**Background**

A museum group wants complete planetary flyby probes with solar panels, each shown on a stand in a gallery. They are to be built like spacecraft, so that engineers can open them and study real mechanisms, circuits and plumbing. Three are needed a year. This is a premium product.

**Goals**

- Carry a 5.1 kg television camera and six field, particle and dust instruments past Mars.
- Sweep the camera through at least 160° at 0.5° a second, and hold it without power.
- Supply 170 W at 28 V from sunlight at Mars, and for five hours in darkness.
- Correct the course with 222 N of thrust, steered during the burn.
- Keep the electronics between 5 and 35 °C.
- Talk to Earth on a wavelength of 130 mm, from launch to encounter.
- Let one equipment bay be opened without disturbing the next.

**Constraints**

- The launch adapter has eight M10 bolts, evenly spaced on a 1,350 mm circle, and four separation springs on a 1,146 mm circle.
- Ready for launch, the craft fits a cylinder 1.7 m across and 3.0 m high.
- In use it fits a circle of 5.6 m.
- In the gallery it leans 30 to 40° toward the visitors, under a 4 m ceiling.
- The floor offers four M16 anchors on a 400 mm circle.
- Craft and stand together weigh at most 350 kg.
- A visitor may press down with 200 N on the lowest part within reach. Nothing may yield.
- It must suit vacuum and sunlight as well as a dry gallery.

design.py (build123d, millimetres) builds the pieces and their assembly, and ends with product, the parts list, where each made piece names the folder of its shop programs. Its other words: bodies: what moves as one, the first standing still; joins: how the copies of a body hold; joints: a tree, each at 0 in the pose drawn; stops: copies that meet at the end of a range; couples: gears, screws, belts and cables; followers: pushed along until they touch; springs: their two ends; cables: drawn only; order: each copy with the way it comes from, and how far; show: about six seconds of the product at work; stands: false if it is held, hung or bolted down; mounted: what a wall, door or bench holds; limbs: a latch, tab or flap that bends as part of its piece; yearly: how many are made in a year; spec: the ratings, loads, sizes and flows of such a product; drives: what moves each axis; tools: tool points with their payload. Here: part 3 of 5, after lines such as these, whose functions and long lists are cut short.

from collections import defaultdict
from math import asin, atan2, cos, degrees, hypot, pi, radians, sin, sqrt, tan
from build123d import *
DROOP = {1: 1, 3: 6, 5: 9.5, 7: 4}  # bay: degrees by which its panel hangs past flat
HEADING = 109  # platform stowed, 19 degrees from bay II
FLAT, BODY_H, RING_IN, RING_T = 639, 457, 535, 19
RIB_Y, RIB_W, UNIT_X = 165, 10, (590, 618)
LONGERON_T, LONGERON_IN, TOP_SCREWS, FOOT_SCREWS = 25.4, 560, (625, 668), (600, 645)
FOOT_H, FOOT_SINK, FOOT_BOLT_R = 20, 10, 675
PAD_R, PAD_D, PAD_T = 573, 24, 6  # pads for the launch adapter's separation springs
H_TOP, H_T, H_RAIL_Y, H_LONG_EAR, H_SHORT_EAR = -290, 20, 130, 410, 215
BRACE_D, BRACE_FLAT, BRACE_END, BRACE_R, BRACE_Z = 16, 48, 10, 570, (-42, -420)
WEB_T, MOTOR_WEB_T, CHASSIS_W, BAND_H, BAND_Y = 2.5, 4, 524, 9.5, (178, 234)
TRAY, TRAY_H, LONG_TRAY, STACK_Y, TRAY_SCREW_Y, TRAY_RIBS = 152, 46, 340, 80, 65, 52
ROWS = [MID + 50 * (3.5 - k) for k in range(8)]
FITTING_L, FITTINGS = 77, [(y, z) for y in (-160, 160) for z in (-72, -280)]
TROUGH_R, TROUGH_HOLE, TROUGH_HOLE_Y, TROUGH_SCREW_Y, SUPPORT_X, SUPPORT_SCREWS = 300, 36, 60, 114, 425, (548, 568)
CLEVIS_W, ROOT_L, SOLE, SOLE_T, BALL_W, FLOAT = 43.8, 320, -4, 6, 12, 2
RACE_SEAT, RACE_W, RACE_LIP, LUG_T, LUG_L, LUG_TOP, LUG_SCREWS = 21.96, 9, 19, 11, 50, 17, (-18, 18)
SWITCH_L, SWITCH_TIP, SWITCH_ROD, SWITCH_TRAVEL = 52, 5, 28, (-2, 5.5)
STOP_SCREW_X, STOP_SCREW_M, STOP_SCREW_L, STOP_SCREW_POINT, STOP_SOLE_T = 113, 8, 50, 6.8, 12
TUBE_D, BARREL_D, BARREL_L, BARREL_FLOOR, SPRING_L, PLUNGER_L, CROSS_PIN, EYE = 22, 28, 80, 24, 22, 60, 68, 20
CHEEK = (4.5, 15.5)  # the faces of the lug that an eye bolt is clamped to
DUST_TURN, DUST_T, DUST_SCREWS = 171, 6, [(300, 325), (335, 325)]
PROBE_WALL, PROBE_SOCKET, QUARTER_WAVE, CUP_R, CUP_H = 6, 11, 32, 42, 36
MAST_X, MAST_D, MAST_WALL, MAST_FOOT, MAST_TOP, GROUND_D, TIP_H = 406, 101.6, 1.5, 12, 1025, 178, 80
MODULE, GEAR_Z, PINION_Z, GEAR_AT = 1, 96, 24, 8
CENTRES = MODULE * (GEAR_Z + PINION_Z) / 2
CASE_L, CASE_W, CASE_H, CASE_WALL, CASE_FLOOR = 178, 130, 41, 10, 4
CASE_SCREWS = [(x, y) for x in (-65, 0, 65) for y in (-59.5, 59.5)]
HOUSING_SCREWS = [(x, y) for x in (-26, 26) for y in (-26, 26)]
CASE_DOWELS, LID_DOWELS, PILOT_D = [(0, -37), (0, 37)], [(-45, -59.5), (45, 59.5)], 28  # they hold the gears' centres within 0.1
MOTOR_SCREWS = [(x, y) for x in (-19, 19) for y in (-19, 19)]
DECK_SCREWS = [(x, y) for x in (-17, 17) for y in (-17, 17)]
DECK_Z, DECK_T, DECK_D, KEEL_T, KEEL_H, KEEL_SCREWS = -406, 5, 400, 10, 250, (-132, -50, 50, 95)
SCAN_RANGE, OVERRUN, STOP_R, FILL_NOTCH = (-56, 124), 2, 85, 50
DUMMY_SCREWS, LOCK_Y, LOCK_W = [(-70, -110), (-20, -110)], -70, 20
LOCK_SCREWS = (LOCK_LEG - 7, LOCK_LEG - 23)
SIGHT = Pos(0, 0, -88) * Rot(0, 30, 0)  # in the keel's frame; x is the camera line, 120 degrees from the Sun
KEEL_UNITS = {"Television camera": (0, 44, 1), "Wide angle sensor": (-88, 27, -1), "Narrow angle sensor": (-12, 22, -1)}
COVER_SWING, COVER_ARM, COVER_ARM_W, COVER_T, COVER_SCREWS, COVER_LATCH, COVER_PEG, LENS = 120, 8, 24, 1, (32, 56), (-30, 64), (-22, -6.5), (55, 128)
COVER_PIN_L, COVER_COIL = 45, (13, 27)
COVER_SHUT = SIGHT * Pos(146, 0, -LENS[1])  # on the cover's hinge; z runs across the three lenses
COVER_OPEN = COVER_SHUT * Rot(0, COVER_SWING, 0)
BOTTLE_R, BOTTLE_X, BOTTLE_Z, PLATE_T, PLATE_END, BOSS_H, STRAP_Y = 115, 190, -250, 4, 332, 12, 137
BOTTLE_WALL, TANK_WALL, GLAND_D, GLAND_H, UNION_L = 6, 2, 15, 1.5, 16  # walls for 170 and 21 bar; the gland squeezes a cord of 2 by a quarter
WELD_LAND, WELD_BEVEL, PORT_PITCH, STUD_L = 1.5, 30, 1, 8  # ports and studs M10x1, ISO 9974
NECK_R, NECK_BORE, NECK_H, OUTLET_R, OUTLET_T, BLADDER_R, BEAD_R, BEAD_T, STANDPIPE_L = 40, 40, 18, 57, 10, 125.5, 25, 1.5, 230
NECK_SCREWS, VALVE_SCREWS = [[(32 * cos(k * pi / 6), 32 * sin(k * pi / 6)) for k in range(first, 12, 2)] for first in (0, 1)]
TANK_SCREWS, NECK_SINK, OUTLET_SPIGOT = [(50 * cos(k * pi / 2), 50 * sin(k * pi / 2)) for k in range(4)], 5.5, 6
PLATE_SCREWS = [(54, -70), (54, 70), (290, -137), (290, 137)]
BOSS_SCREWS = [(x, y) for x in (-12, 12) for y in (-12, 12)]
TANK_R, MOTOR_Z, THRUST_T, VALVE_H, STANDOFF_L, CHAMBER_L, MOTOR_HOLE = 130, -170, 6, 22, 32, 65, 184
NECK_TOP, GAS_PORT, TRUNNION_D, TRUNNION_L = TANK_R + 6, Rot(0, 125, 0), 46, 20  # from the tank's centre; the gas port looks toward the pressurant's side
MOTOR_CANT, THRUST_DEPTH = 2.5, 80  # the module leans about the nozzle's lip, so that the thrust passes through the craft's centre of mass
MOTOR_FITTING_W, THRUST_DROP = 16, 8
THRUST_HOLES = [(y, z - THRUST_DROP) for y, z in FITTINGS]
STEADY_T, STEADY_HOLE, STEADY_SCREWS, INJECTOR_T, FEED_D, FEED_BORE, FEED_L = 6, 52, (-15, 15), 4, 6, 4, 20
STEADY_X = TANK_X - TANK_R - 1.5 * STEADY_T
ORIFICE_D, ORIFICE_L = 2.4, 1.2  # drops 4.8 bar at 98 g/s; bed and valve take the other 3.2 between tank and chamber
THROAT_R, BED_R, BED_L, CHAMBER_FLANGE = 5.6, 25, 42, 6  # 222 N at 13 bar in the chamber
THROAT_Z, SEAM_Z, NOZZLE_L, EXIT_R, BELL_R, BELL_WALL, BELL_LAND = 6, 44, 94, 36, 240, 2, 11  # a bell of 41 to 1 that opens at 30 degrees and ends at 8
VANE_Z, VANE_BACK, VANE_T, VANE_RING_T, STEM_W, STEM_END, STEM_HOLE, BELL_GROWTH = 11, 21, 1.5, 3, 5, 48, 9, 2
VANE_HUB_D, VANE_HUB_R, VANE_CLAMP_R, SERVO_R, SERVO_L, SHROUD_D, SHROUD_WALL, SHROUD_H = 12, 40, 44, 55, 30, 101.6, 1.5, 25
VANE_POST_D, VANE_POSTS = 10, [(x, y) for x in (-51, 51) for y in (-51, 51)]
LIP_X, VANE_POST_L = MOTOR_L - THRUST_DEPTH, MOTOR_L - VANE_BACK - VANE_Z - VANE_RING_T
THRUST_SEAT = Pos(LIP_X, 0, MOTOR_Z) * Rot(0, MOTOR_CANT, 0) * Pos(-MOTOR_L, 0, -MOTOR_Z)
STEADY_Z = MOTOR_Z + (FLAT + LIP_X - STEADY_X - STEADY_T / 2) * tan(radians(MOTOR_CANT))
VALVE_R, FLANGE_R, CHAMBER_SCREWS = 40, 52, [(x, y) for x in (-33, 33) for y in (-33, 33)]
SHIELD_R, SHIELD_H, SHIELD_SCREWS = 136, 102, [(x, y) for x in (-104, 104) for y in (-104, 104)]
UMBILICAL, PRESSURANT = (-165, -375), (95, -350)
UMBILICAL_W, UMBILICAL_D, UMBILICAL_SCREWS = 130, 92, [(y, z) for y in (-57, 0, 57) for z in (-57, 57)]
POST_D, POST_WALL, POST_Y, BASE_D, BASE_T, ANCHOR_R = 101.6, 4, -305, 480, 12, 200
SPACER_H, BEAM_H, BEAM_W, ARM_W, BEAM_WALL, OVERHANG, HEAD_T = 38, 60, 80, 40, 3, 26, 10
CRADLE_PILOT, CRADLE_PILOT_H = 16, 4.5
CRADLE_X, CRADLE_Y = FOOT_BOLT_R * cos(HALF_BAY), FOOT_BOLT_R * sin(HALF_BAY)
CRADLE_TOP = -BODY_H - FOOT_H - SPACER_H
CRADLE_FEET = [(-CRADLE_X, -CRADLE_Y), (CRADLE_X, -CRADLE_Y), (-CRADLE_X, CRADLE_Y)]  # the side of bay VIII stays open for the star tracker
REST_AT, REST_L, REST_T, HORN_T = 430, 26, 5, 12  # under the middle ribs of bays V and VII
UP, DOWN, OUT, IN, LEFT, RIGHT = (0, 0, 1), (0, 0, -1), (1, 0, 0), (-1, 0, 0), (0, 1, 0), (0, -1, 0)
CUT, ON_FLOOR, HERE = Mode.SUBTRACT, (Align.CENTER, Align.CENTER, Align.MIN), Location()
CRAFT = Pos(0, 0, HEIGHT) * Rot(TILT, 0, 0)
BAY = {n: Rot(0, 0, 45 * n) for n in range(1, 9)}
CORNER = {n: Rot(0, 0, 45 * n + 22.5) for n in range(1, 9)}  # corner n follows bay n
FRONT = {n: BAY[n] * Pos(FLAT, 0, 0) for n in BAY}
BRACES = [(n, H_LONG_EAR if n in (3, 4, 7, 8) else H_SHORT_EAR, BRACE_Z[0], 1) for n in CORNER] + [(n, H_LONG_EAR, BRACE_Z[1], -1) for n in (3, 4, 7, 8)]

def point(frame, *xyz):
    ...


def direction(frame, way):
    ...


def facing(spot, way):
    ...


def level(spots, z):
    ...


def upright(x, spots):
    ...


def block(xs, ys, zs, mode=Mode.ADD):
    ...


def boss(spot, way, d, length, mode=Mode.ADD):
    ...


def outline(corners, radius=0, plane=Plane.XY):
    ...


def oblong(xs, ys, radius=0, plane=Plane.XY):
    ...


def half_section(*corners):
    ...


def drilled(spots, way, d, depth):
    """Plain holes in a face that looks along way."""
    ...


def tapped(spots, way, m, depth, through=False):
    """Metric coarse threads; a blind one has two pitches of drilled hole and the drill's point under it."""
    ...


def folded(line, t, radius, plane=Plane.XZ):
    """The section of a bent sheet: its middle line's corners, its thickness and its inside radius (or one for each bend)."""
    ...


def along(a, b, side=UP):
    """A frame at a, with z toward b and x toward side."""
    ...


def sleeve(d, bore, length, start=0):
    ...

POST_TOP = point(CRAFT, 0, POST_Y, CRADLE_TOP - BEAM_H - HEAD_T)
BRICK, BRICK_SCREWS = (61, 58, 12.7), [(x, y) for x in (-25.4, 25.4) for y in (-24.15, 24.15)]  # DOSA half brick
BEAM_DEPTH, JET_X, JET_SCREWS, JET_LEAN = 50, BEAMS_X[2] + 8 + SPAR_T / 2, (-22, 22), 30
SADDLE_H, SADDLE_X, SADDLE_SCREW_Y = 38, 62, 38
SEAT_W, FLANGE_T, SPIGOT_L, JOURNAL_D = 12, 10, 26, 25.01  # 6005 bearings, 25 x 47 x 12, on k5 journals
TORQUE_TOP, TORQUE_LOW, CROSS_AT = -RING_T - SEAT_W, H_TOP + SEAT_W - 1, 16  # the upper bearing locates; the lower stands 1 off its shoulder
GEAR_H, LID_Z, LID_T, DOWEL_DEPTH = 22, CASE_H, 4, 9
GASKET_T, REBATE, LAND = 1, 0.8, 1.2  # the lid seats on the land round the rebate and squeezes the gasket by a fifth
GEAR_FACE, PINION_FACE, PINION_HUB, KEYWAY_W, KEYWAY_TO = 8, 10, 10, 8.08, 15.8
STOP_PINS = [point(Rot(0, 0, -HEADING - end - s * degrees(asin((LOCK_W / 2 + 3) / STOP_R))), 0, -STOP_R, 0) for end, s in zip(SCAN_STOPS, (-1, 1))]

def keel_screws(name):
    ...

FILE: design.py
def make_bottle_strap():
    y, top = BOTTLE_R + 5, BOTTLE_Z + BOTTLE_R + BOSS_H - H_TOP - PLATE_T + 0.75
    with BuildPart() as p:
        arch = [(-STRAP_Y - 8, 0.75), (-y, 0.75), (-y, top), (y, top), (y, 0.75), (STRAP_Y + 8, 0.75)]
        extrude(folded(arch, 1.5, [2, 92, 92, 2], Plane.YZ), 20, both=True)
        drilled([(0, s * STRAP_Y, 1.5) for s in (-1, 1)] + level(BOSS_SCREWS[::3], top + 0.75), UP, 4.5, 1.5)
        drilled([(0, 0, top + 0.75)], UP, 21, 1.5)
    return p.part


def motor_fitting(k):
    """Stands on the web; its slanted end aims the thrust plate."""
    half, slope = MOTOR_FITTING_W / 2, tan(radians(MOTOR_CANT))
    end = point(Pos(0, 0, -FITTINGS[k][1]) * THRUST_SEAT, 0, 0, THRUST_HOLES[k][1])
    with BuildPart() as p:
        extrude(outline([(0, -half), (0, half), *[(end.X + (z - end.Z) * slope, z) for z in (half, -half)]], plane=Plane.XZ), half, both=True)
        tapped([(0, 0, 0)], OUT, 6, 16)
        tapped([end], direction(THRUST_SEAT, IN), 6, 16)
    return p.part


def make_upper_motor_fitting():
    return motor_fitting(0)


def make_lower_motor_fitting():
    return motor_fitting(1)


def make_thrust_plate():
    top, low = THRUST_HOLES[0][1] + 15, THRUST_HOLES[1][1] - 15
    with BuildPart() as p:
        with BuildSketch(Plane.YZ):
            add(outline([(-175, top), (175, top), (175, low), (130, -385), (60, -385), (20, low), (-175, low)], 10))
            for s in (-1, 1):
                add(outline([(s * 60, MOTOR_Z), (s * 155, MOTOR_Z + 75), (s * 155, MOTOR_Z - 85)], 8), mode=CUT)
        extrude(amount=-THRUST_T)
        drilled(upright(0, THRUST_HOLES), OUT, 6.6, THRUST_T)
        drilled([(0, 0, MOTOR_Z)], OUT, 2 * VALVE_R + 1, THRUST_T)  # the valve passes through to the tank; the plate stays dry
        drilled([(0, y, MOTOR_Z + z) for y, z in TANK_SCREWS], OUT, 5.5, THRUST_T)
        drilled([(0, y, MOTOR_Z + z) for y, z in VANE_POSTS], OUT, 4.5, THRUST_T)
        drilled([(0, PRESSURANT[0] + y, PRESSURANT[1]) for y in (-14, 14)], OUT, 4.5, THRUST_T)
        tapped([(0, y, MOTOR_Z + z) for y, z in CHAMBER_SCREWS], OUT, 4, THRUST_T, through=True)
    return p.part


def make_thrust_chamber():
    with BuildPart() as p:
        revolve(half_section((BED_R, 0), (FLANGE_R - 0.5, 0), (FLANGE_R, 0.5), (FLANGE_R, CHAMBER_FLANGE), (BED_R + 2, CHAMBER_FLANGE), (BED_R + 2, BED_L + 2),
                             (11, CHAMBER_L - 3), (11, CHAMBER_L), (7, CHAMBER_L), (7, CHAMBER_L - 3), (BED_R, BED_L)), Axis.Z)
        drilled(level(CHAMBER_SCREWS, 0), DOWN, 4.5, CHAMBER_FLANGE)
    return p.part


def make_injector():
    """Closes the chamber, and meters the flow by its orifice. Its thin feed tube is all that joins the hot motor to the valve."""
    r, bore, jet, tip, face = FEED_D / 2, FEED_BORE / 2, ORIFICE_D / 2, -INJECTOR_T - FEED_L, 1
    with BuildPart() as p:
        revolve(half_section((bore, tip), (r - 0.4, tip), (r, tip + 1), (r, -INJECTOR_T), (BED_R + 3, -INJECTOR_T), (BED_R + 3, 0), (BED_R - 0.1, 0), (BED_R - 0.1, 0.6),
                             (BED_R - 0.5, face), (jet, face), (jet, face - ORIFICE_L), (bore, face - ORIFICE_L - 0.6 * (bore - jet))), Axis.Z)
    return p.part


def make_chamber_standoff():  # with their screws and the feed tube, the four pass 0.1 W a kelvin
    with BuildPart() as p:
        add(sleeve(8, 4.5, STANDOFF_L))
        chamfer(p.edges().filter_by(GeomType.CIRCLE).group_by(SortBy.RADIUS)[-1], 0.3)
    return p.part


BELL = RadiusArc((THROAT_R, THROAT_Z), (EXIT_R, NOZZLE_L), -BELL_R).edge().arc_center
SEAM_R = BELL.X + sqrt(BELL_R ** 2 - (SEAM_Z - BELL.Y) ** 2)


def make_nozzle():
    """The throat, and as much of the bell as a boring bar reaches through."""
    rim = SEAM_R + BELL_WALL
    with BuildPart() as p:
        with BuildSketch(Plane.XZ):
            with BuildLine():
                RadiusArc((THROAT_R, THROAT_Z), (SEAM_R, SEAM_Z), -BELL_R)
                Polyline((SEAM_R, SEAM_Z), (rim, SEAM_Z), (rim, SEAM_Z - BELL_LAND), (11, THROAT_Z), (11, 0), (7, 0), (THROAT_R, THROAT_Z - 2), (THROAT_R, THROAT_Z))
            make_face()
        revolve(axis=Axis.Z)
    return p.part


VANE_TURNS, VANE_SCREWS = [Rot(0, 0, 90 * k) for k in range(4)], [(SERVO_R + 12, y) for y in (-16, 16)]


def make_exit_cone():
    """Its lip stands 4 proud of the motor shield, so that the plume passes shield and servos by. The holes stay clear of the vanes' stems as the hot motor grows."""
    rim = EXIT_R + BELL_WALL
    with BuildPart() as p:
        with BuildSketch(Plane.XZ):
            with BuildLine():
                RadiusArc((SEAM_R, SEAM_Z), (EXIT_R, NOZZLE_L), -BELL_R)
                Polyline((EXIT_R, NOZZLE_L), (rim, NOZZLE_L), (rim, NOZZLE_L - BELL_LAND))
                RadiusArc((rim, NOZZLE_L - BELL_LAND), (SEAM_R + BELL_WALL, SEAM_Z), BELL_R)
                Line((SEAM_R + BELL_WALL, SEAM_Z), (SEAM_R, SEAM_Z))
            make_face()
        revolve(axis=Axis.Z)
        for turn in VANE_TURNS:
            drilled([point(turn, rim, 0, NOZZLE_L - VANE_BACK - BELL_GROWTH / 2)], direction(turn, OUT), STEM_HOLE, rim - SEAM_R)
    return p.part


def make_vane_post():
    with BuildPart() as p:
        Cylinder(VANE_POST_D / 2, VANE_POST_L, align=ON_FLOOR)
        chamfer(p.edges().filter_by(GeomType.CIRCLE), 0.5)
        tapped([(0, 0, VANE_POST_L)], UP, 4, 11)
        tapped([(0, 0, 0)], DOWN, 4, 11)
    return p.part


def make_vane_ring():
    """Carries the servos on posts from the cool thrust plate, and touches the nozzle nowhere."""
    with BuildPart() as p:
        add(sleeve(160, 2 * (EXIT_R + BELL_WALL) + 4, VANE_RING_T, -VANE_RING_T))
        tapped([point(turn, x, y, 0) for turn in VANE_TURNS for x, y in VANE_SCREWS], UP, 3, VANE_RING_T, through=True)
        drilled(level(VANE_POSTS, 0), UP, 4.5, VANE_RING_T)
    return p.part


def make_vane_shroud():
    """Keeps the nozzle's glow off the servos, and leads outboard what leaks past the stems."""
    with BuildPart() as p:
        add(sleeve(SHROUD_D, SHROUD_D - 2 * SHROUD_WALL, SHROUD_H))
        for turn in VANE_TURNS:
            drilled([point(turn, SHROUD_D / 2, 0, VANE_Z)], direction(turn, OUT), VANE_HUB_D + 1, 3 * SHROUD_WALL)
    return p.part


def make_jet_vane():
    """The blade stands in the bell's mouth. Its thin stem passes 12 W, which warm the servo by 21 K at most while the whole tank burns."""
    w = STEM_W / 2
    with BuildPart() as p:
        extrude(outline([(12, -5), (27, -9), (29, -w), (STEM_END, -w), (STEM_END, w), (30, w), (31.5, 10), (12, 6)], 1, Plane.XZ), VANE_T / 2, both=True)
    return p.part


SHIELD_RADII, SHIELD_LINE = [10, 4], [(62, 0), (SHIELD_R - 4, 0), (SHIELD_R, SHIELD_H), (SHIELD_R + 19, SHIELD_H)]


def make_motor_shield():
    with BuildPart() as p:
        revolve(folded(SHIELD_LINE, 1, SHIELD_RADII), Axis.Z)
        drilled(level(SHIELD_SCREWS, SHIELD_H + 0.5), UP, 3.4, 1)
    return p.part


# ---------------------------------------------------------------- standard parts

HEADS = {"ISO4762": {3: (5.5, 3, 2.5), 4: (7, 4, 3), 5: (8.5, 5, 4), 6: (10, 6, 5), 10: (16, 10, 8)},
         "ISO7380": {3: (5.7, 1.65, 2), 4: (7.6, 2.2, 2.5), 5: (9.5, 2.75, 3), 6: (10.5, 3.3, 4), 8: (14, 4.4, 5)}}  # across, high, key


def hexagon(flats, z=0):
    return outline([(flats / sqrt(3) * cos(k * pi / 3), flats / sqrt(3) * sin(k * pi / 3)) for k in range(6)], plane=Plane.XY.offset(z))


def screw(norm, m, length):
    across, high, key = HEADS[norm][m]
    crown = [(across / 2, 0.9 * high), (0.45 * across, high)] if norm == "ISO4762" else [(across / 2, 0.15 * high), (0.45 * across, 0.45 * high), (0.24 * across, high)]
    with BuildPart() as p:
        revolve(half_section((0, -length), (0.39 * m, -length), (m / 2, 0.11 * m - length), (m / 2, 0), (across / 2, 0), *crown, (0, high)), Axis.Z)
        extrude(hexagon(key, 0.45 * high), high, mode=CUT)
    return p.part


def nut(m, flats, high, collar=0):
    with BuildPart() as p:
        extrude(hexagon(flats), high)
        boss((0, 0, 0), UP, 0.92 * flats, high + collar)
        boss((0, 0, 0), UP, m, high + collar, CUT)
    return p.part


def make_stop_screw():
    with BuildPart() as p:
        boss((0, 0, 0), DOWN, STOP_SCREW_M, STOP_SCREW_L)
        chamfer(p.edges().sort_by(Axis.Z)[0], (STOP_SCREW_M - STOP_SCREW_POINT) / 2)
        extrude(hexagon(4), -5, mode=CUT)
    return p.part


def make_eye_bolt():
    with BuildPart() as p:
        boss((0, -CHEEK[0], 0), LEFT, 18, 2 * CHEEK[0])
        boss((0, 0, 6), UP, 8, EYE + 4)
        extrude(hexagon(13, EYE - 4), 4)
        boss((0, -CHEEK[0], 0), LEFT, 8.05, 2 * CHEEK[0], CUT)
    return p.part


def o_ring(bore, cord):
    with BuildPart() as p:
        Torus((bore + cord) / 2, cord / 2)
    return p.part


def make_pin_cap():
    with BuildPart() as p:
        revolve(half_section((3, 0), (6, 0), (6, 1), (4, 2), (4, 4.5), (3, 5.5), (0, 5.5), (0, 5), (3, 5)), Axis.Z)
    return p.part


def port_fitting(nose, bore):
    """Stud end ISO 9974-2 M10x1, with its seal in the collar."""
    with BuildPart() as p:
        boss((0, 0, 0), DOWN, 10, STUD_L)
        boss((0, 0, 0), UP, 13.9, 1.5)
        extrude(hexagon(14, 1.5), 5.5)
        extrude(hexagon(nose, 7), UNION_L - 7)
        if bore:
            drilled([(0, 0, UNION_L)], UP, bore, 2 * UNION_L)
    return p.part


def make_relief_union():
    with BuildPart() as p:
        add(port_fitting(10, 3))
        boss((0, 3, 7.5), LEFT, 11, 14)  # holder of the burst disc
        drilled([(0, 17, 7.5)], LEFT, 5, 17)  # open in the gallery, so that the tank can't be charged
    return p.part


def make_antenna_probe():
    with BuildPart() as p:
        extrude(hexagon(10), 4)
        boss((0, 0, 0), UP, 7, PROBE_SOCKET)
        boss((0, 0, 0), DOWN, 6, PROBE_WALL)
        boss((0, 0, 0), DOWN, 4.5, PROBE_WALL + QUARTER_WAVE)
    return p.part


def make_turnstile():
    """A long and a short dipole across the dish's axis, on a split-tube balun: their currents are a quarter turn apart."""
    with BuildPart() as p:
        extrude(hexagon(13), -4)
        boss((0, 0, 0), UP, 8, PROBE_WALL)
        boss((0, 0, 0), UP, 6.4, PROBE_WALL + PROBE_SOCKET)
        boss((0, 0, 0), DOWN, 9, QUARTER_WAVE + 3)
        for way, length in ((OUT, 68), (LEFT, 54)):
            boss(Vector(0, 0, -QUARTER_WAVE) - Vector(way) * (length / 2), way, 3, length)
    return p.part


def make_lead_clip():
    r = MAST_D / 2
    with BuildPart() as p:
        with BuildSketch():
            add(oblong((r - 4, r + 2), (-9, 9), 1))
            add(oblong((r, r + 9), (-4, 4), 3))
            Circle(r + 0.1, mode=CUT)
        extrude(amount=7, both=True)
        boss((r + 5, 0, -7), UP, 4.6, 14, CUT)
    return p.part


def make_hinge_race():
    with BuildPart() as p:
        Cylinder(11, RACE_W)
        Sphere(7.95, mode=CUT)
    return p.part


def make_hinge_ball():
    with BuildPart() as p:
        Sphere(7.9)
        add(sleeve(20, 8, BALL_W, -BALL_W / 2), mode=Mode.INTERSECT)
    return p.part


def make_gear_key():
    with BuildPart() as p:
        extrude(oblong((-3.99, 3.99), (GEAR_AT + 1.05, GEAR_AT + 18.95), 3.98, Plane.YZ.offset(8.5)), 7)
    return p.part


def grommet(bore, hole, wall):
    r = hole / 2
    with BuildPart() as p:
        revolve(half_section((bore / 2, -1.5), (r + 1, -1.5), (r + 1, 0), (r, 0), (r, wall), (r + 2, wall), (r + 2, wall + 1.5), (bore / 2, wall + 1.5)), Axis.Z)
    return p.part


def make_cable_bush():
    with BuildPart() as p:
        revolve(half_section((6.5, -1.5), (9, -1.5), (9, 0), (7.2, 0), (7.2, 10), (6.5, 12), (5.5, 12), (5.5, 0)), Axis.Z)
    return p.part


def tube_cap(width):
    with BuildPart() as p:
        extrude(oblong((-width / 2, width / 2), (-BEAM_H / 2, BEAM_H / 2), 4, Plane.YZ), 4)
        extrude(oblong((BEAM_WALL - width / 2, width / 2 - BEAM_WALL), (BEAM_WALL - BEAM_H / 2, BEAM_H / 2 - BEAM_WALL), 2, Plane.YZ), -12)
    return p.part


# ---------------------------------------------------------------- bought units

def make_pin_puller():  # as fired, with its pin drawn in
    with BuildPart() as p:
        revolve(half_section((0, -11), (5, -11), (5, 0), (9, 0), (9, 26), (6, 32), (6, 46), (0, 46)), Axis.Z)
        boss((-26, 0, 14), OUT, 13, 52)  # two squibs
        boss((-36, 0, 14), OUT, 8, 72)
    return p.part


UNIT_FOOT = 4


def unit_foot():
    extrude(oblong((UNIT_X[0] - 9, UNIT_X[1] + 9), (-12, 12), 4), UNIT_FOOT)
    drilled([(x, 0, 0) for x in UNIT_X], DOWN, 4.5, UNIT_FOOT)
    drilled([(x, 0, UNIT_FOOT) for x in UNIT_X], DOWN, 9, 200)


def make_absorptivity_standard():
    with BuildPart() as p:
        extrude(oblong((556, 634), (-166, 166), 6), 36)
        for y in (-123, -41, 41, 123):
            with Locations((595, y, 36)):
                Cone(38, 31, 22, align=ON_FLOOR)
            drilled([(595, y, 58)], UP, 34, 3)
        unit_foot()
    return p.part


def make_plasma_probe():
    cup = Pos(548, 85, 52) * Rot(-10, 0, 0)
    with BuildPart() as p:
        extrude(oblong((558, 627), (-12, 125), 8), 22)
        boss((580, 85, 20), UP, 40, 40)
        add(cup * sleeve(100, 0, 40))
        add(cup * sleeve(160, 0, 3, 38))
        add(cup * sleeve(70, 0, 20, 28), mode=CUT)
        unit_foot()
    return p.part


def make_radiation_detector():
    with BuildPart() as p:
        extrude(oblong((556, 650), (-62, 62), 5), 84)
        for y in (-40, 0, 40):
            boss((625, y, 80), (sin(radians(70)), 0, cos(radians(70))), 22, 70)
        boss((640, 20, 60), (1, 0, -1), 20, 55)
        unit_foot()
    return p.part


def make_canopus_tracker():
    sight = Pos(588, -98) * Rot(0, 0, 11)  # 56 degrees from bay I
    with BuildPart() as p:
        block((560, 627), (-120, 18), (0, 20))
        block((560, 584), (-120, -60), (0, 56))
        extrude(sight * oblong((-280, 0), (-52, 52), 6, Plane.XY.offset(56)), 85)
        boss(point(sight, 0, 0, 100), direction(sight, IN), 60, 25, CUT)
        for s in (-1, 1):  # the seams and screw heads of its cover
            extrude(sight * oblong((-280, 0), (s * 19, s * 20), plane=Plane.XY.offset(140)), 1, dir=UP, mode=CUT)
            for x in range(-268, -60, 64):
                boss(point(sight, x, s * 44, 141), UP, 5.5, 1.5)
        add(sight * Pos(-30, 0, 141) * sleeve(30, 0, 14))  # actuator of the Sun shutter, and the open shutter
        extrude(sight * oblong((-34, 50), (-36, 36), 12, Plane.XY.offset(146)), 2)
        unit_foot()
    return p.part


SMALL_X = sum(UNIT_X) / 2
SMALL_UNITS = {"Secondary sun sensor": (40, 45, 16), "Arming switch": (48, 30, 10), "Separation timer": (56, 36, 12), "Inflight disconnect": (50, 14, 46),
               "Cosmic ray telescope": (66, 42, 36)}


def small_unit(name):
    width, height, nose = SMALL_UNITS[name]
    with BuildPart() as p:
        extrude(oblong((SMALL_X - width / 2, SMALL_X + width / 2), (8, 8 + width), 4), height)
        boss((SMALL_X, 8 + width / 2, height), UP, nose, 6)
        unit_foot()
    return p.part


def flanged_box(size, reach, hole):
    """A case on z = 0 with an ear at each end of y."""
    with BuildPart() as p:
        extrude(oblong((-size[0] / 2, size[0] / 2), (-size[1] / 2, size[1] / 2), 3), size[2])
        extrude(oblong((-7, 7), (-reach - 6, reach + 6), 3), UNIT_FOOT)
        drilled([(0, s * reach, 0) for s in (-1, 1)], DOWN, hole, UNIT_FOOT)
    return p.part


def make_sun_sensor():
    with BuildPart() as p:
        add(flanged_box((44, 44, 58), 28, 3.4))
        for s in (-1, 1):
            block((0, s * 22), (0, s * 22), (40, 58), CUT)
    return p.part


def make_earth_detector():
    with BuildPart() as p:
        add(flanged_box((36, 42, 20), 28, 3.4))
        drilled([(0, 0, 20)], UP, 14, 4)
    return p.part


def optical_unit(name, size, barrel, length):
    with BuildPart() as p:
        add(flanged_box(size, KEEL_UNITS[name][1], 4.5))
        boss((size[0] / 2, 0, size[2] / 2), OUT, barrel, length)
        drilled([(size[0] / 2 + length, 0, size[2] / 2)], OUT, barrel - 6, 12)
    return p.part

def make_dust_detector():
    with BuildPart() as p:
        extrude(outline([(275, 325), (365, 410), (455, 325), (385, 185), (275, 300)], 8, Plane.XZ), -UNIT_FOOT)
        extrude(outline([(350, 345), (375, 370), (425, 320), (385, 245), (350, 285)], 6, Plane.XZ), -30)
        drilled([(x, 0, z) for x, z in DUST_SCREWS], RIGHT, 4.5, UNIT_FOOT)
    return p.part


def make_magnetometer():
    with BuildPart() as p:
        extrude(oblong((-64, 64), (-42, 40), 6, Plane.YZ), 72)
        for ys in ((-54, 8), (16, 54)):
            extrude(oblong(ys, (-12, 12), 3, Plane.YZ.offset(69)), 3, mode=CUT)
        spots = [(0, s * SADDLE_SCREW_Y, z) for s in (-1, 1) for z in (-22, 22)]
        drilled(spots, IN, 4.5, UNIT_FOOT)
        drilled([(UNIT_FOOT, y, z) for _, y, z in spots], IN, 8.5, 72)
    return p.part


def make_ion_chamber():
    with BuildPart() as p:
        extrude(oblong((-48, 48), (-16, 60), 6, Plane.YZ), UNIT_FOOT)
        extrude(oblong((-26, 26), (-14, 58), 6, Plane.YZ), 40)
        with Locations((70, 0, 66)):
            Sphere(63.5)
        drilled([(0, s * SADDLE_SCREW_Y, 0) for s in (-1, 1)], IN, 4.5, UNIT_FOOT)
    return p.part


def make_umbilical():
    half = UMBILICAL_W / 2
    with BuildPart() as p:
        extrude(oblong((-half, half), (-half, half), 3, Plane.YZ), UNIT_FOOT)
        boss((0, 0, 0), OUT, UMBILICAL_D, 26)
        drilled([(26, 0, 0)], OUT, UMBILICAL_D - 8, 10)
        for s in (-1, 1):
            boss((16, s * 21, 0), OUT, 12, 9)  # guide pins
        drilled(upright(0, UMBILICAL_SCREWS), IN, 3.4, UNIT_FOOT)
    return p.part


def make_panel_switch():
    """Its origin is the plunger's tip, as the open panel holds it in: 5.5 on the ground, 4.2 in flight. It trips only 1 or more past the latch."""
    with BuildPart() as p:
        boss((0, 0, -SWITCH_TIP), DOWN, 12, SWITCH_L)
        drilled([(0, 0, -SWITCH_TIP)], UP, 6.1, SWITCH_ROD - SWITCH_TIP - SWITCH_TRAVEL[0])
    return p.part


def make_switch_plunger():
    with BuildPart() as p:
        boss((0, 0, -SWITCH_ROD), UP, 6, SWITCH_ROD - 3)
        with Locations((0, 0, -3)):
            Sphere(3, arc_size1=0, align=ON_FLOOR)
    return p.part


# name: bay, first row, rows, depth
CASED = {"Receiver": (5, 2, 2, 140), "Tape recorder": (5, 4, 4, 110), "Triode amplifier": (6, 4, 2, 70), "Travelling wave tube": (6, 6, 2, 70),
         "Gyro package": (7, 5, 3, 60), "Circulators": (6, 2, 2, 90)}
COAXIAL = {"Receiver": {"triode": -75, "tube": -45, "in": 45}, "Triode amplifier": {"in": -45, "out": 45}, "Travelling wave tube": {"in": -75, "out": 75},
           "Circulators": {"receiver": -120, "dish": -90, "mast": -60, "triode": 45, "tube": 75}}  # each unit's coaxial sockets, along y


def case_screws(name):
    _, first, rows, _ = CASED[name]
    return [(0, s * (STACK_Y + TRAY_SCREW_Y), ROWS[k]) for s in (-1, 1) for k in (first, first + rows - 1)]


def unit_case(name):
    _, first, rows, depth = CASED[name]
    top, low = ROWS[first] + TRAY_H / 2, ROWS[first + rows - 1] - TRAY_H / 2
    extrude(oblong((-160, 160), (low, top), 6, Plane.YZ), -depth)
    drilled(case_screws(name), OUT, 4, 10)
    block((-depth - 8, -depth), (-20, 20), (top - 14, top - 2))  # socket
    for y in COAXIAL.get(name, {}).values():
        boss((-depth, y, top - 8), IN, 10, 8)
    return (top + low) / 2


def make_receiver():
    with BuildPart() as p:
        unit_case("Receiver")
    return p.part


def make_circulators():
    with BuildPart() as p:
        z = unit_case("Circulators")
        for y in (-100, 0, 100):
            boss((-90, y, z - 10), IN, 50, 14)
    return p.part


def make_bus_converter():
    with BuildPart() as p:
        extrude(oblong((-BRICK[0] / 2, BRICK[0] / 2), (-BRICK[1] / 2, BRICK[1] / 2), 3), BRICK[2])
        block((-6, 6), (-12, 12), (BRICK[2], BRICK[2] + 8))  # socket
        drilled(level(BRICK_SCREWS, 0), DOWN, 3.4, BRICK[2])
    return p.part


def make_tape_recorder():
    with BuildPart() as p:
        z = unit_case("Tape recorder")
        extrude(oblong((-146, 146), (z - 84, z + 82), 10, Plane.YZ.offset(-110)), 25, mode=CUT)
        for y, dz, d, high in ((-55, 0, 158, 14), (-55, 0, 62, 19), (115, 52, 42, 18), (115, -52, 42, 18), (76, 46, 24, 16), (76, -46, 24, 16)):  # reel, hub, rollers
            boss((-85, y, z + dz), IN, d, high)
            for k in range(6 if 40 < d < 70 else 0):  # screw heads
                boss((-85 - high, y + 0.35 * d * cos(k * pi / 3), z + dz + 0.35 * d * sin(k * pi / 3)), IN, 4.5, 1)
        extrude(oblong((92, 136), (z - 27, z + 27), 7, Plane.YZ.offset(-85)), -20)  # head cover
    return p.part


def make_triode_amplifier():
    with BuildPart() as p:
        z = unit_case("Triode amplifier")
        for y in (-90, 90):
            boss((-70, y, z), IN, 70, 60)
    return p.part


def make_travelling_wave_tube():
    with BuildPart() as p:
        z = unit_case("Travelling wave tube")
        boss((-88, -145, z - 8), LEFT, 52, 290)
    return p.part


def make_gyro_package():
    with BuildPart() as p:
        z = unit_case("Gyro package")
        for spot, way in (((-60, -100, z), IN), ((-85, -45, z - 10), LEFT), ((-85, 105, z - 45), UP)):
            boss(spot, way, 64, 88)
    return p.part


def make_battery():
    with BuildPart() as p:
        extrude(oblong((-174, 174), (-300, -52), 8, Plane.YZ), -THRUST_T)
        extrude(oblong((-146, 146), (-320, -45), 8, Plane.YZ), -108)
        for s in (-1, 1):
            block((-116, -108), (s * 35, s * 65), (-290, -276))  # a socket for each power board
        drilled(upright(0, FITTINGS), OUT, 6.6, THRUST_T)
    return p.part


def make_gas_regulator():
    with BuildPart() as p:
        add(flanged_box((40, 54, 32), 36, 4.5))
        boss((0, 0, 32), UP, 28, 16)
    return p.part


def make_gas_jets():
    """The roll nozzles lean out past the panel's tip, so that their plumes miss the spars."""
    lean = radians(JET_LEAN)
    with BuildPart() as p:
        add(flanged_box((30, 30, 40), JET_SCREWS[1], 4.5))
        for way in ((0, cos(lean), sin(lean)), (0, -cos(lean), sin(lean)), OUT):
            with Locations(facing((11, 0, 26), way)):
                Cone(1, 6, 28, align=ON_FLOOR)
    return p.part


FEED_SEAL = VALVE_H - 3


def make_propellant_valve():
    with BuildPart() as p:
        add(sleeve(2 * VALVE_R, FEED_BORE, VALVE_H))
        drilled([(0, 0, VALVE_H)], UP, FEED_D + 0.1, 9)  # the feed tube slides in its O-ring as it warms
        add(sleeve(FEED_D + 2.4, 0, 2, FEED_SEAL - 1), mode=CUT)
        drilled(level(VALVE_SCREWS, 0), DOWN, 5.5, VALVE_H)
    return p.part


def make_catalyst_bed():  # all the flow passes a spreader plate and the packed granules; their pores are not drawn
    with BuildPart() as p:
        boss((0, 0, 1), UP, 2 * BED_R - 0.04, BED_L - 1)
        drilled([(0, 0, 1)], DOWN, 44, 4)
    return p.part


def make_pressurant_bottle():
    with BuildPart() as p:
        boss((0, 0, 0), IN, 44, 20)
        with Locations((-78, 0, 0)):
            Sphere(66)
        drilled([(0, y, 0) for y in (-14, 14)], OUT, 4, 8)
    return p.part


SHAFT_L = LID_Z + LID_T - GEAR_AT - GEAR_H + GEAR_FACE + 1


def servo_case(d, length):
    with BuildPart() as p:
        extrude(oblong((-24, 24), (-24, 24), 5), UNIT_FOOT)
        boss((0, 0, 0), UP, d, length)
        boss((0, 0, 0), DOWN, PILOT_D, 2)
        block((-6, 6), (-4, 4), (length, length + 6))  # socket
        drilled(level(MOTOR_SCREWS, 0), DOWN, 3.4, UNIT_FOOT)
        drilled([(0, 0, -2)], DOWN, 6.1, 18)
    return p.part


def make_servo_shaft():
    with BuildPart() as p:
        boss((0, 0, -SHAFT_L), UP, 5.98, SHAFT_L + 15.9)
        block((-3, 3), (2.5, 3), (-SHAFT_L, -4), CUT)
    return p.part


def make_vane_actuator():
    with BuildPart() as p:
        block((SERVO_R, SERVO_R + SERVO_L), (-11, 11), (0, 2 * VANE_Z))
        extrude(oblong((SERVO_R + 6, SERVO_R + 18), (-21, 21), 3), UNIT_FOOT)
        drilled(level(VANE_SCREWS, 0), DOWN, 3.4, UNIT_FOOT)
        drilled([(SERVO_R, 0, VANE_Z)], IN, VANE_HUB_D + 0.1, 14)
    return p.part


def make_vane_shaft():
    with BuildPart() as p:
        boss((VANE_HUB_R, 0, 0), OUT, VANE_HUB_D, SERVO_R + 13.9 - VANE_HUB_R)
        block((VANE_HUB_R, STEM_END), (-VANE_T / 2 - 0.04, VANE_T / 2 + 0.04), (-STEM_W / 2, STEM_W / 2 + 0.2), CUT)  # a flat socket drives the vane's stem
        drilled([(VANE_CLAMP_R, 0, VANE_HUB_D / 2)], UP, 3, VANE_HUB_D / 2)
    return p.part


# ---------------------------------------------------------------- places, joins and order of assembly

PLACES, BODIES, SCREWS = defaultdict(list), defaultdict(list, frame=[]), {}
ORDER, JOINS, JOINTS, STOPS, SPRINGS, LATCHES, FOLLOWERS, DRIVES = [], [], [], [], [], [], [], []


def world(frame, *xyz):
    return [round(v, 3) for v in point(CRAFT * frame, *xyz)]


def world_way(frame, way):
    return [round(v, 7) + 0.0 for v in direction(CRAFT * frame, way).normalized()]


def put(steps, name, places, way=UP, travel=60, body="frame", **how):
    """Sets copies of a piece at places of the craft frame, each coming from way in its own frame; gives their names."""
    names, batches = [], defaultdict(list)
    for place in places if isinstance(places, list) else [places]:
        PLACES[name].append(place)
        names.append(f"{name}-{len(PLACES[name])}")
        batches[tuple(round(v, 5) + 0.0 for v in world_way(place, way))].append(names[-1])
    BODIES[body] += names
    steps += [{"put": batch, **(how or {"from": list(side), "travel": travel})} for side, batch in batches.items()]
    return names if isinstance(places, list) else names[0]


def put_group(steps, name, own, frame, way, travel):
    steps += [{"group": name, "steps": own}, {"put": ["@" + name], "from": world_way(frame, way), "travel": travel}]


def put_unit(steps, parts, place, way, travel):
    """A bought unit's fixed and moving part, put in one step."""
    names = [put([], name, place, body=body) for name, body in parts]
    steps.append({"put": names, "from": world_way(place, way), "travel": travel})
    return names


def detour(*legs):
    """A way out in several straight moves, each a frame and a shift in it."""
    return [[round(v, 4) for v in direction(CRAFT * frame, shift)] for frame, shift in legs]


def screws(steps, m, length, frame, spots, way, body="frame", button=False, **how):
    """All screws go in with locking compound."""
    name = f"{'Button' if button else 'Cap'} screw M{m}x{length}"
    SCREWS[name] = ("ISO7380" if button else "ISO4762", m, length)
    return put(steps, name, [frame * facing(spot, way) for spot in spots], UP, length + 2, body, **how)


def join(kind, host, *others):
    JOINS.extend([other, host, kind] for other in others)


def hinge(name, moves, frame, spot, way, **more):
    JOINTS.append({"name": name, "type": "hinge", "on": "frame", "moves": moves, "at": world(frame, *spot), "axis": world_way(frame, way), **more})


FLIP, ON_X = Rot(180, 0, 0), Rot(0, 90, 0)


def fit_stand():
    floor, stand = CRAFT.inverse() * Pos(0, POST_TOP.Y, 0), []
    base = put(stand, "Base plate", floor)
    post = put(stand, "Post", floor * Pos(0, 0, BASE_T))
    head = put(stand, "Head plate", Pos(0, POST_Y, CRADLE_TOP - BEAM_H - HEAD_T))
    beam = put(stand, "Cradle beam", Pos(0, -CRADLE_Y, CRADLE_TOP - BEAM_H / 2))
    join("weld", post, base, head)
    join("weld", head, beam)
    middle = Pos(0, 0, CRADLE_TOP - BEAM_H / 2)
    arm = put(stand, "Cradle arm", middle * Pos(-CRADLE_X, -CRADLE_Y) * Rot(0, 0, 90), OUT)
    *front, rear = put(stand, "Cradle spacer", [Pos(spot) for spot in level(CRADLE_FEET, CRADLE_TOP)])
    horns = put(stand, "Cradle horn", [Pos(s * REST_AT, 0, 0) for s in (-1, 1)], RIGHT)
    join("weld", beam, arm, *front, *horns)
    join("weld", arm, rear)
    join("press", arm, put(stand, "Arm cap", middle * Pos(-CRADLE_X, CRADLE_Y + OVERHANG) * Rot(0, 0, 90), OUT))
    for s, horn in zip((-1, 1), horns):
        join("press", beam, put(stand, "Beam cap", middle * Pos(s * (CRADLE_X + OVERHANG), -CRADLE_Y) * Rot(0, 0, 90 - 90 * s), OUT))
        join("glue", horn, put(stand, "Rest pad", Pos(s * REST_AT, -REST_AT, -BODY_H)))
    way = detour((HERE, (0, 0, -CRADLE_PILOT_H - 1)), (floor, (0, 0, -600)))  # the craft is lowered plumb, and settles onto the pilots
    ORDER.extend([{"group": "stand", "steps": stand}, {"put": ["@stand"], "path": way}])
    screws(ORDER, 10, 60, HERE, level(CRADLE_FEET, CRADLE_TOP - BEAM_WALL), DOWN)


def shell_with_boss(steps, half, r, frame):
    """A half with a boss welded into its pole, under argon; gives the half, and the place of the boss's fitting."""
    shell = put(steps, half, frame, DOWN)
    join("weld", shell, put(steps, "Tank boss", frame * FLIP * Pos(0, 0, r)))
    return shell, frame * FLIP * Pos(0, 0, r + BOSS_H)


def gas_bottle(steps, frame):
    shells, poles = zip(*[shell_with_boss(steps, "Bottle half", BOTTLE_R, side) for side in (frame, frame * FLIP)])
    join("weld", *shells)
    for name, pole in zip(("Fill valve", "Tube union"), poles):
        put(steps, name, pole)


def propellant_tank(steps, frame):
    inner, port = put(steps, "Tank half", frame, DOWN), frame * GAS_PORT * Pos(0, 0, TANK_R)
    join("weld", inner, put(steps, "Tank trunnion", frame * FLIP * Pos(0, 0, TANK_R)), put(steps, "Tank boss", port))
    outer, outlet = put(steps, "Outlet half", frame * FLIP, DOWN), []
    join("weld", outer, inner, put(steps, "Tank neck", frame))
    put(steps, "Relief union", port * Pos(0, 0, BOSS_H))
    put(steps, "Bladder", frame, in_place="opened")
    cover = put(outlet, "Outlet cover", frame * Pos(0, 0, NECK_TOP))
    join("weld", cover, put(outlet, "Standpipe", frame * Pos(0, 0, NECK_TOP - OUTLET_SPIGOT - STANDPIPE_L), DOWN))
    put_group(steps, "tank outlet", outlet, frame, UP, STANDPIPE_L + 20)
    screws(steps, 5, 16, frame, level(NECK_SCREWS, NECK_TOP + OUTLET_T - NECK_SINK), UP)
    put(steps, "O ring", frame * Pos(0, 0, NECK_TOP + OUTLET_T - GLAND_H / 2))


def fit_frame():
    put(ORDER, "Lower ring", Pos(0, 0, RING_T - BODY_H))
    put(ORDER, "Longeron", list(CORNER.values()))
    put(ORDER, "Launch foot", [turn * Pos(0, 0, -BODY_H) for turn in CORNER.values()], DOWN)
    screws(ORDER, 6, 40, HERE, [point(turn, r, 0, FOOT_SINK - BODY_H - FOOT_H) for turn in CORNER.values() for r in FOOT_SCREWS], DOWN)
    put(ORDER, "Spring pad", [CORNER[n] * Pos(PAD_R, 0, -BODY_H) * FLIP for n in DROOP])
    screws(ORDER, 4, 12, HERE, [point(CORNER[n], PAD_R, 0, -BODY_H - PAD_T) for n in DROOP], DOWN)  # its head centres the spring

    inner = []
    put(inner, "H frame", Pos(0, 0, H_TOP))
    low = put(inner, "Bearing housing", Pos(0, 0, H_TOP))
    screws(inner, 5, 30, HERE, level(HOUSING_SCREWS, H_TOP - H_T), DOWN)
    tube = put(inner, "Support tube", Pos(0, 0, H_TOP + FLANGE_T))
    join("glue", tube, low, put(inner, "Bearing housing", Pos(0, 0, -RING_T) * FLIP, DOWN))
    for n, ear, z, s in BRACES:
        y = s * (LONGERON_T / 2 + 1)
        name = "Lower brace" if s < 0 else "Upper brace" if ear == H_LONG_EAR else "Long brace"
        put(inner, name, CORNER[n] * along((ear, y, H_TOP - H_T / 2), (BRACE_R, y, z), (0, s, 0)), OUT, 20)
        if n == 1:
            screws(inner, 5, 35, CORNER[n], [(ear, -LONGERON_T / 2, H_TOP - H_T / 2)], RIGHT)
            put(inner, "Brace nut", CORNER[n] * facing((ear, y + 1, H_TOP - H_T / 2), LEFT), UP, 12)
        else:
            screws(inner, 5, 10, CORNER[n], [(ear, y + s, H_TOP - H_T / 2)], (0, s, 0))
    steady = BAY[2] * Pos(STEADY_X, 0, STEADY_Z)
    join("snap", put(inner, "Tank steady", steady, OUT), put(inner, "Steady bush", steady * ON_X))
    screws(inner, 5, 16, BAY[2], [(STEADY_X + STEADY_T, y, H_TOP - H_T / 2) for y in STEADY_SCREWS], OUT)
    put_group(ORDER, "inner frame", inner, HERE, UP, 500)
    for n, _, z, s in BRACES:
        screws(ORDER, 5, 10, CORNER[n], [(BRACE_R, s * (LONGERON_T / 2 + 2), z)], (0, s, 0))

    for n in (4, 8):
        plate, bottle = BAY[n] * Pos(0, 0, H_TOP), []
        put(ORDER, "Bottle plate", plate, UP, 20)
        screws(ORDER, 4, 12, plate, level(PLATE_SCREWS, PLATE_T), UP)
        put(ORDER, "Gas regulator", plate * Pos(PLATE_END, 0, 42) * ON_X)
        screws(ORDER, 4, 8, plate, [(PLATE_END + UNIT_FOOT, s * 36, 42) for s in (-1, 1)], OUT)
        gas_bottle(bottle, BAY[n] * Pos(BOTTLE_X, 0, BOTTLE_Z))
        put_group(ORDER, f"gas bottle {n}", bottle, HERE, UP, 400)
        put(ORDER, "Bottle strap", plate * Pos(BOTTLE_X, 0, PLATE_T), UP, 300)
        screws(ORDER, 4, 12, plate, [(BOTTLE_X, s * STRAP_Y, PLATE_T + 1.5) for s in (-1, 1)], UP)
        screws(ORDER, 4, 8, BAY[n] * Pos(BOTTLE_X, 0, BOTTLE_Z), level(BOSS_SCREWS[::3], BOTTLE_R + BOSS_H + 1.5), UP)

    put(ORDER, "Upper ring", HERE)
    screws(ORDER, 6, 25, HERE, [point(turn, r, 0, -6.5) for turn in CORNER.values() for r in TOP_SCREWS], UP)
    for turn, trough in zip(BAY.values(), put(ORDER, "Cable trough", [turn * Pos(TROUGH_R, 0, 0) for turn in BAY.values()])):
        join("snap", trough, *put(ORDER, "Trough grommet", [turn * Pos(TROUGH_R, s * TROUGH_HOLE_Y, 0) for s in (-1, 0, 1)]))
    screws(ORDER, 3, 6, HERE, [point(turn, TROUGH_R, s * TROUGH_SCREW_Y, 1) for turn in BAY.values() for s in (-1, 1)], UP, button=True)


def fit_scan_platform():
    spindle, turned, body = [], Rot(0, 0, HEADING), "platform"
    rings = [("Scan bearing outer", "frame"), ("Scan bearing inner", body)]
    lower = put(spindle, "Lower journal", turned, body=body)
    outer, inner = put_unit(spindle, rings, Pos(0, 0, TORQUE_LOW - SEAT_W), UP, 60)
    join("press", lower, inner)
    join("press", "Bearing housing-1", outer)
    tube = put(spindle, "Torque tube", turned * Pos(0, 0, TORQUE_LOW), body=body)
    upper = put(spindle, "Upper journal", turned, body=body)
    pins = put(spindle, "Torque pin", [turned * facing((0, 7 * s, z), (0, s, 0)) for z in (TORQUE_LOW + CROSS_AT, TORQUE_TOP - CROSS_AT) for s in (-1, 1)], body=body)
    join("press", tube, *pins)
    join("press", lower, *pins[:2])
    join("press", upper, *pins[2:])
    put_group(ORDER, "spindle", spindle, HERE, DOWN, 400)
    outer, inner = put_unit(ORDER, rings, Pos(0, 0, TORQUE_TOP), UP, 90)
    join("press", upper, inner)
    join("press", "Bearing housing-2", outer)
    put(ORDER, "Bearing keeper", Pos(0, 0, -RING_T), UP, 80)
    join("press", "Bearing housing-2", *put(ORDER, "Case dowel", [Pos(spot) for spot in level(CASE_DOWELS, -RING_T - FLANGE_T)]))
    case = put(ORDER, "Actuator case", HERE)
    join("press", case, *put(ORDER, "Lid dowel", [Pos(spot) for spot in level(LID_DOWELS, CASE_H - DOWEL_DEPTH)]))
    screws(ORDER, 5, 30, HERE, level(HOUSING_SCREWS, CASE_FLOOR), UP)
    put(ORDER, "Gear spacer", Pos(0, 0, -RING_T), UP, 80, body)
    put(ORDER, "Gear key", turned, body=body, path=detour((turned, (10, 0, 0)), (HERE, (0, 0, 50))))
    put(ORDER, "Scan gear", turned * Pos(0, 0, GEAR_AT), body=body)
    put(ORDER, "Gear nut", Pos(0, 0, GEAR_AT + GEAR_H), body=body)
    put(ORDER, "Actuator gasket", Pos(0, 0, CASE_H - REBATE))
    lid = put(ORDER, "Actuator lid", Pos(0, 0, LID_Z))
    screws(ORDER, 3, 10, HERE, level(CASE_SCREWS, LID_Z + LID_T), UP)
    join("snap", lid, put(ORDER, "Grommet", Pos(0, 0, LID_Z)))
    for name, side in (("Scan motor", 0), ("Scan potentiometer", 180)):
        drive, moving = [], name.lower()
        seat = Rot(0, 0, side) * Pos(CENTRES, 0, LID_Z + LID_T)
        meshed = seat * Rot(0, 0, (180 - (HEADING - side) * GEAR_Z) / PINION_Z % (360 / PINION_Z))
        drive.append({"put": [put([], name, seat), put([], name + " shaft", meshed, body=moving)]})
        put(drive, "Scan pinion", meshed * Pos(0, 0, -SHAFT_L), DOWN, body=moving)
        put(drive, "Set screw", meshed * facing((0, 8.5, PINION_FACE + PINION_HUB / 2 - SHAFT_L), LEFT), UP, 10, moving)
        put_group(ORDER, moving, drive, HERE, UP, 60)
        screws(ORDER, 3, 8, seat, level(MOTOR_SCREWS, UNIT_FOOT), UP)
        hinge(moving, moving, seat, (0, 0, 0), UP)
    hinge("scan", body, HERE, (0, 0, TORQUE_TOP), UP, range=list(SCAN_RANGE))
    DRIVES.append({"joint": "scan", "by": ["Scan motor-1", "Scan motor shaft-1"], "rated": 6, "peak": 10, "speed": 0.5})

    lock = []
    put(lock, "Lock bracket", Pos(0, 0, H_TOP - H_T))
    put(lock, "Pin puller", Pos(0, LOCK_Y, DECK_Z + 14.5))
    put_group(ORDER, "launch lock", lock, HERE, DOWN, 200)
    screws(ORDER, 5, 30, HERE, [(0, y, H_TOP) for y in LOCK_SCREWS], UP)

    platform, keel = [], turned * Pos(0, 0, DECK_Z - DECK_T)
    deck = put(platform, "Platform deck", turned * Pos(0, 0, DECK_Z), body=body)
    join("press", deck, *put(platform, "Stop pin", [keel * Pos(spot) for spot in STOP_PINS], body=body))
    put(platform, "Platform keel", keel, DOWN, body=body)
    put(platform, "Dummy instrument", keel, DOWN, body=body)
    screws(platform, 5, 12, keel, level(DUMMY_SCREWS + [(x, 0) for x in KEEL_SCREWS], DECK_T), UP, body)
    put_group(ORDER, "deck", platform, HERE, DOWN, 150)
    screws(ORDER, 5, 12, keel, level(DECK_SCREWS, 0), DOWN, body)
    join("press", lower, put(ORDER, "Cable bush", keel, body=body, path=detour((keel, (0, 0, -16)), (keel, (0, 40, 0)), (keel, (0, 0, -300)))))
    for name, (z, _, side) in KEEL_UNITS.items():
        put(ORDER, name, keel * SIGHT * Pos(20 - 30 * side, side * KEEL_T / 2, z) * Rot(-90 * side, 0, 0), OUT, 300, body)
        screws(ORDER, 4, 12, keel * Pos(0, side * UNIT_FOOT, 0), keel_screws(name), (0, side, 0), body,
               path=detour((keel, (0, 18 * side, 0)), (keel * SIGHT, (400, 0, 0))))


def fit_science_cover():
    name, keel, own = "science cover", "Platform keel-1", []
    frame, shut = (PLACES["Platform keel"][0] * place for place in (COVER_OPEN, COVER_SHUT))
    put(ORDER, "Pin puller", shut * Pos(COVER_LATCH[0], KEEL_T / 2, COVER_LATCH[1]) * Rot(-90, 0, 90), body="platform", path=detour((shut, (0, 12, 0)), (shut, (300, 0, 0))))
    arm = put(own, "Cover arm", frame, body=name)
    sheet = put(own, "Science cover", frame, OUT, body=name)
    join("glue", sheet, put(own, "Cover cup", frame * Pos(COVER_ARM + COVER_T, *LENS) * ON_X, body=name))
    screws(own, 4, 8, frame, [(COVER_ARM + COVER_T, 0, z) for z in COVER_SCREWS], OUT, name)
    put_group(ORDER, name, own, frame, UP, 100)
    end = shut * facing((0, -COVER_ARM_W / 2, 0), LEFT)
    pin = put(ORDER, "Cover pin", end, body="platform")
    join("press", keel, pin, put(ORDER, "Spring peg", shut * facing((COVER_PEG[0], -KEEL_T / 2, COVER_PEG[1]), LEFT), body="platform"))
    spring = put(ORDER, "Cover spring", frame, LEFT, 90, "platform")
    join("press", pin, put(ORDER, "Pin cap", end * Pos(0, 0, COVER_PIN_L - 5), body="platform"))
    hinge(name, name, frame, (0, 0, 0), RIGHT, on="platform", range=[0, COVER_SWING])
    STOPS.extend({"joint": name, "at": angle, "between": [arm, keel]} for angle in (0, COVER_SWING))
    SPRINGS.append({"copy": spring, "from": ["platform", world(shut, -27, COVER_COIL[0], -4)], "to": [name, world(frame, COVER_ARM - 0.5, COVER_COIL[1], 34)]})


# bay: the boards in each row of trays from the top; a logic board takes a long tray. Their jobs are listed with the rails, under product
LOGIC, REGULATORS, DRIVERS, PYROS = ("Logic",), ("Regulator", "Regulator"), ("Driver", "Driver"), ("Pyro", "Pyro")
MODULES = {1: [LOGIC] * 2 + [PYROS] * 3, 3: [REGULATORS, ("Regulator", "Driver")] + [LOGIC] * 6, 4: [REGULATORS] + [LOGIC] * 5,
           5: [LOGIC] * 2, 6: [LOGIC] * 2, 7: [REGULATORS, DRIVERS, DRIVERS] + [LOGIC] * 2}
TRAYS_Y = {1: (0,), 2: (-STACK_Y, STACK_Y)}


def web_of(n):
    return MOTOR_WEB_T if n == 2 else WEB_T


def on_fittings(steps, n):
    if n == 2:
        for k, name in enumerate(("Upper motor fitting", "Lower motor fitting")):
            put(steps, name, [FRONT[n] * Pos(spot) for spot in upright(0, FITTINGS[k::2])], IN)
    else:
        put(steps, "Corner fitting", [FRONT[n] * facing(spot, IN) for spot in upright(0, FITTINGS)])
    screws(steps, 6, 16, FRONT[n], upright(web_of(n), FITTINGS), OUT, button=True)
    return FRONT[n] * (THRUST_SEAT if n == 2 else Pos(-FITTING_L, 0, 0))


def fit_propulsion(bay):
    front, module, tank, valve, motor, carrier = FRONT[2], [], [], [], [], []
    put(bay, "Propulsion web", front)
    plate = on_fittings(bay, 2)
    axis = plate * Pos(0, 0, MOTOR_Z) * ON_X
    put(module, "Thrust plate", plate)
    put(module, "Vane post", [axis * Pos(x, y) for x, y in VANE_POSTS])
    screws(module, 4, 16, axis, level(VANE_POSTS, -THRUST_T), DOWN)
    outlet = axis * Pos(0, 0, -THRUST_T)
    propellant_tank(tank, outlet * Pos(0, 0, -OUTLET_T - NECK_TOP))
    put_group(module, "propellant tank", tank, axis, DOWN, 60)
    screws(module, 5, 16, axis, level(TANK_SCREWS, 0), UP)
    put(valve, "Propellant valve", outlet)
    put(valve, "Feed seal", outlet * Pos(0, 0, FEED_SEAL), UP, 10)
    put_group(module, "propellant valve", valve, axis, UP, 180)
    screws(module, 5, 30, outlet, level(VALVE_SCREWS, VALVE_H), UP)
    put(module, "Pressurant bottle", plate * Pos(-THRUST_T, *PRESSURANT), DOWN)
    screws(module, 4, 12, plate * Pos(0, *PRESSURANT), [(0, y, 0) for y in (-14, 14)], OUT)
    put(module, "Chamber standoff", [axis * Pos(x, y) for x, y in CHAMBER_SCREWS])
    throat, seat = axis * Pos(0, 0, STANDOFF_L + CHAMBER_L), axis * Pos(0, 0, VANE_POST_L + VANE_RING_T)
    chamber = put(motor, "Thrust chamber", axis * Pos(0, 0, STANDOFF_L))
    join("weld", put(motor, "Nozzle", throat), chamber, put(motor, "Exit cone", throat))
    put(motor, "Catalyst bed", axis * Pos(0, 0, STANDOFF_L), DOWN)
    join("weld", chamber, put(motor, "Injector", axis * Pos(0, 0, STANDOFF_L), DOWN))
    put_group(module, "rocket motor", motor, axis, UP, 180)
    screws(module, 4, 45, axis, level(CHAMBER_SCREWS, STANDOFF_L + CHAMBER_FLANGE), UP)
    join("weld", put(carrier, "Vane ring", seat), put(carrier, "Vane shroud", seat))
    put_group(module, "vane carrier", carrier, axis, UP, 60)
    screws(module, 4, 12, seat, level(VANE_POSTS, 0), UP)
    for k, turn in enumerate(VANE_TURNS, 1):
        name, shaft = f"jet vane {k}", seat * turn * Pos(0, 0, VANE_Z)
        pair = [put([], "Vane actuator", seat * turn), put([], "Vane shaft", shaft, body=name)]
        module.append({"put": pair, "from": world_way(shaft, OUT), "travel": 45})
        screws(module, 3, 8, seat * turn, level(VANE_SCREWS, UNIT_FOOT), UP)
        put(module, "Jet vane", shaft, body=name, path=detour((shaft, (-19, 0, 0)), (shaft, (0, 0, 40))))  # from inside the bell
        put(module, "Vane set screw", shaft * Pos(VANE_CLAMP_R, 0, STEM_W / 2 + 3), UP, 30, name)
        hinge(name, name, shaft, (SERVO_R + 6, 0, 0), OUT, range=[-25, 25])
        DRIVES.append({"joint": name, "by": pair, "rated": 0.05, "peak": 0.1, "speed": 60})
    put_group(bay, "propulsion module", module, front, IN, 220)
    screws(bay, 6, 16, plate, upright(-THRUST_T, THRUST_HOLES), IN, button=True)
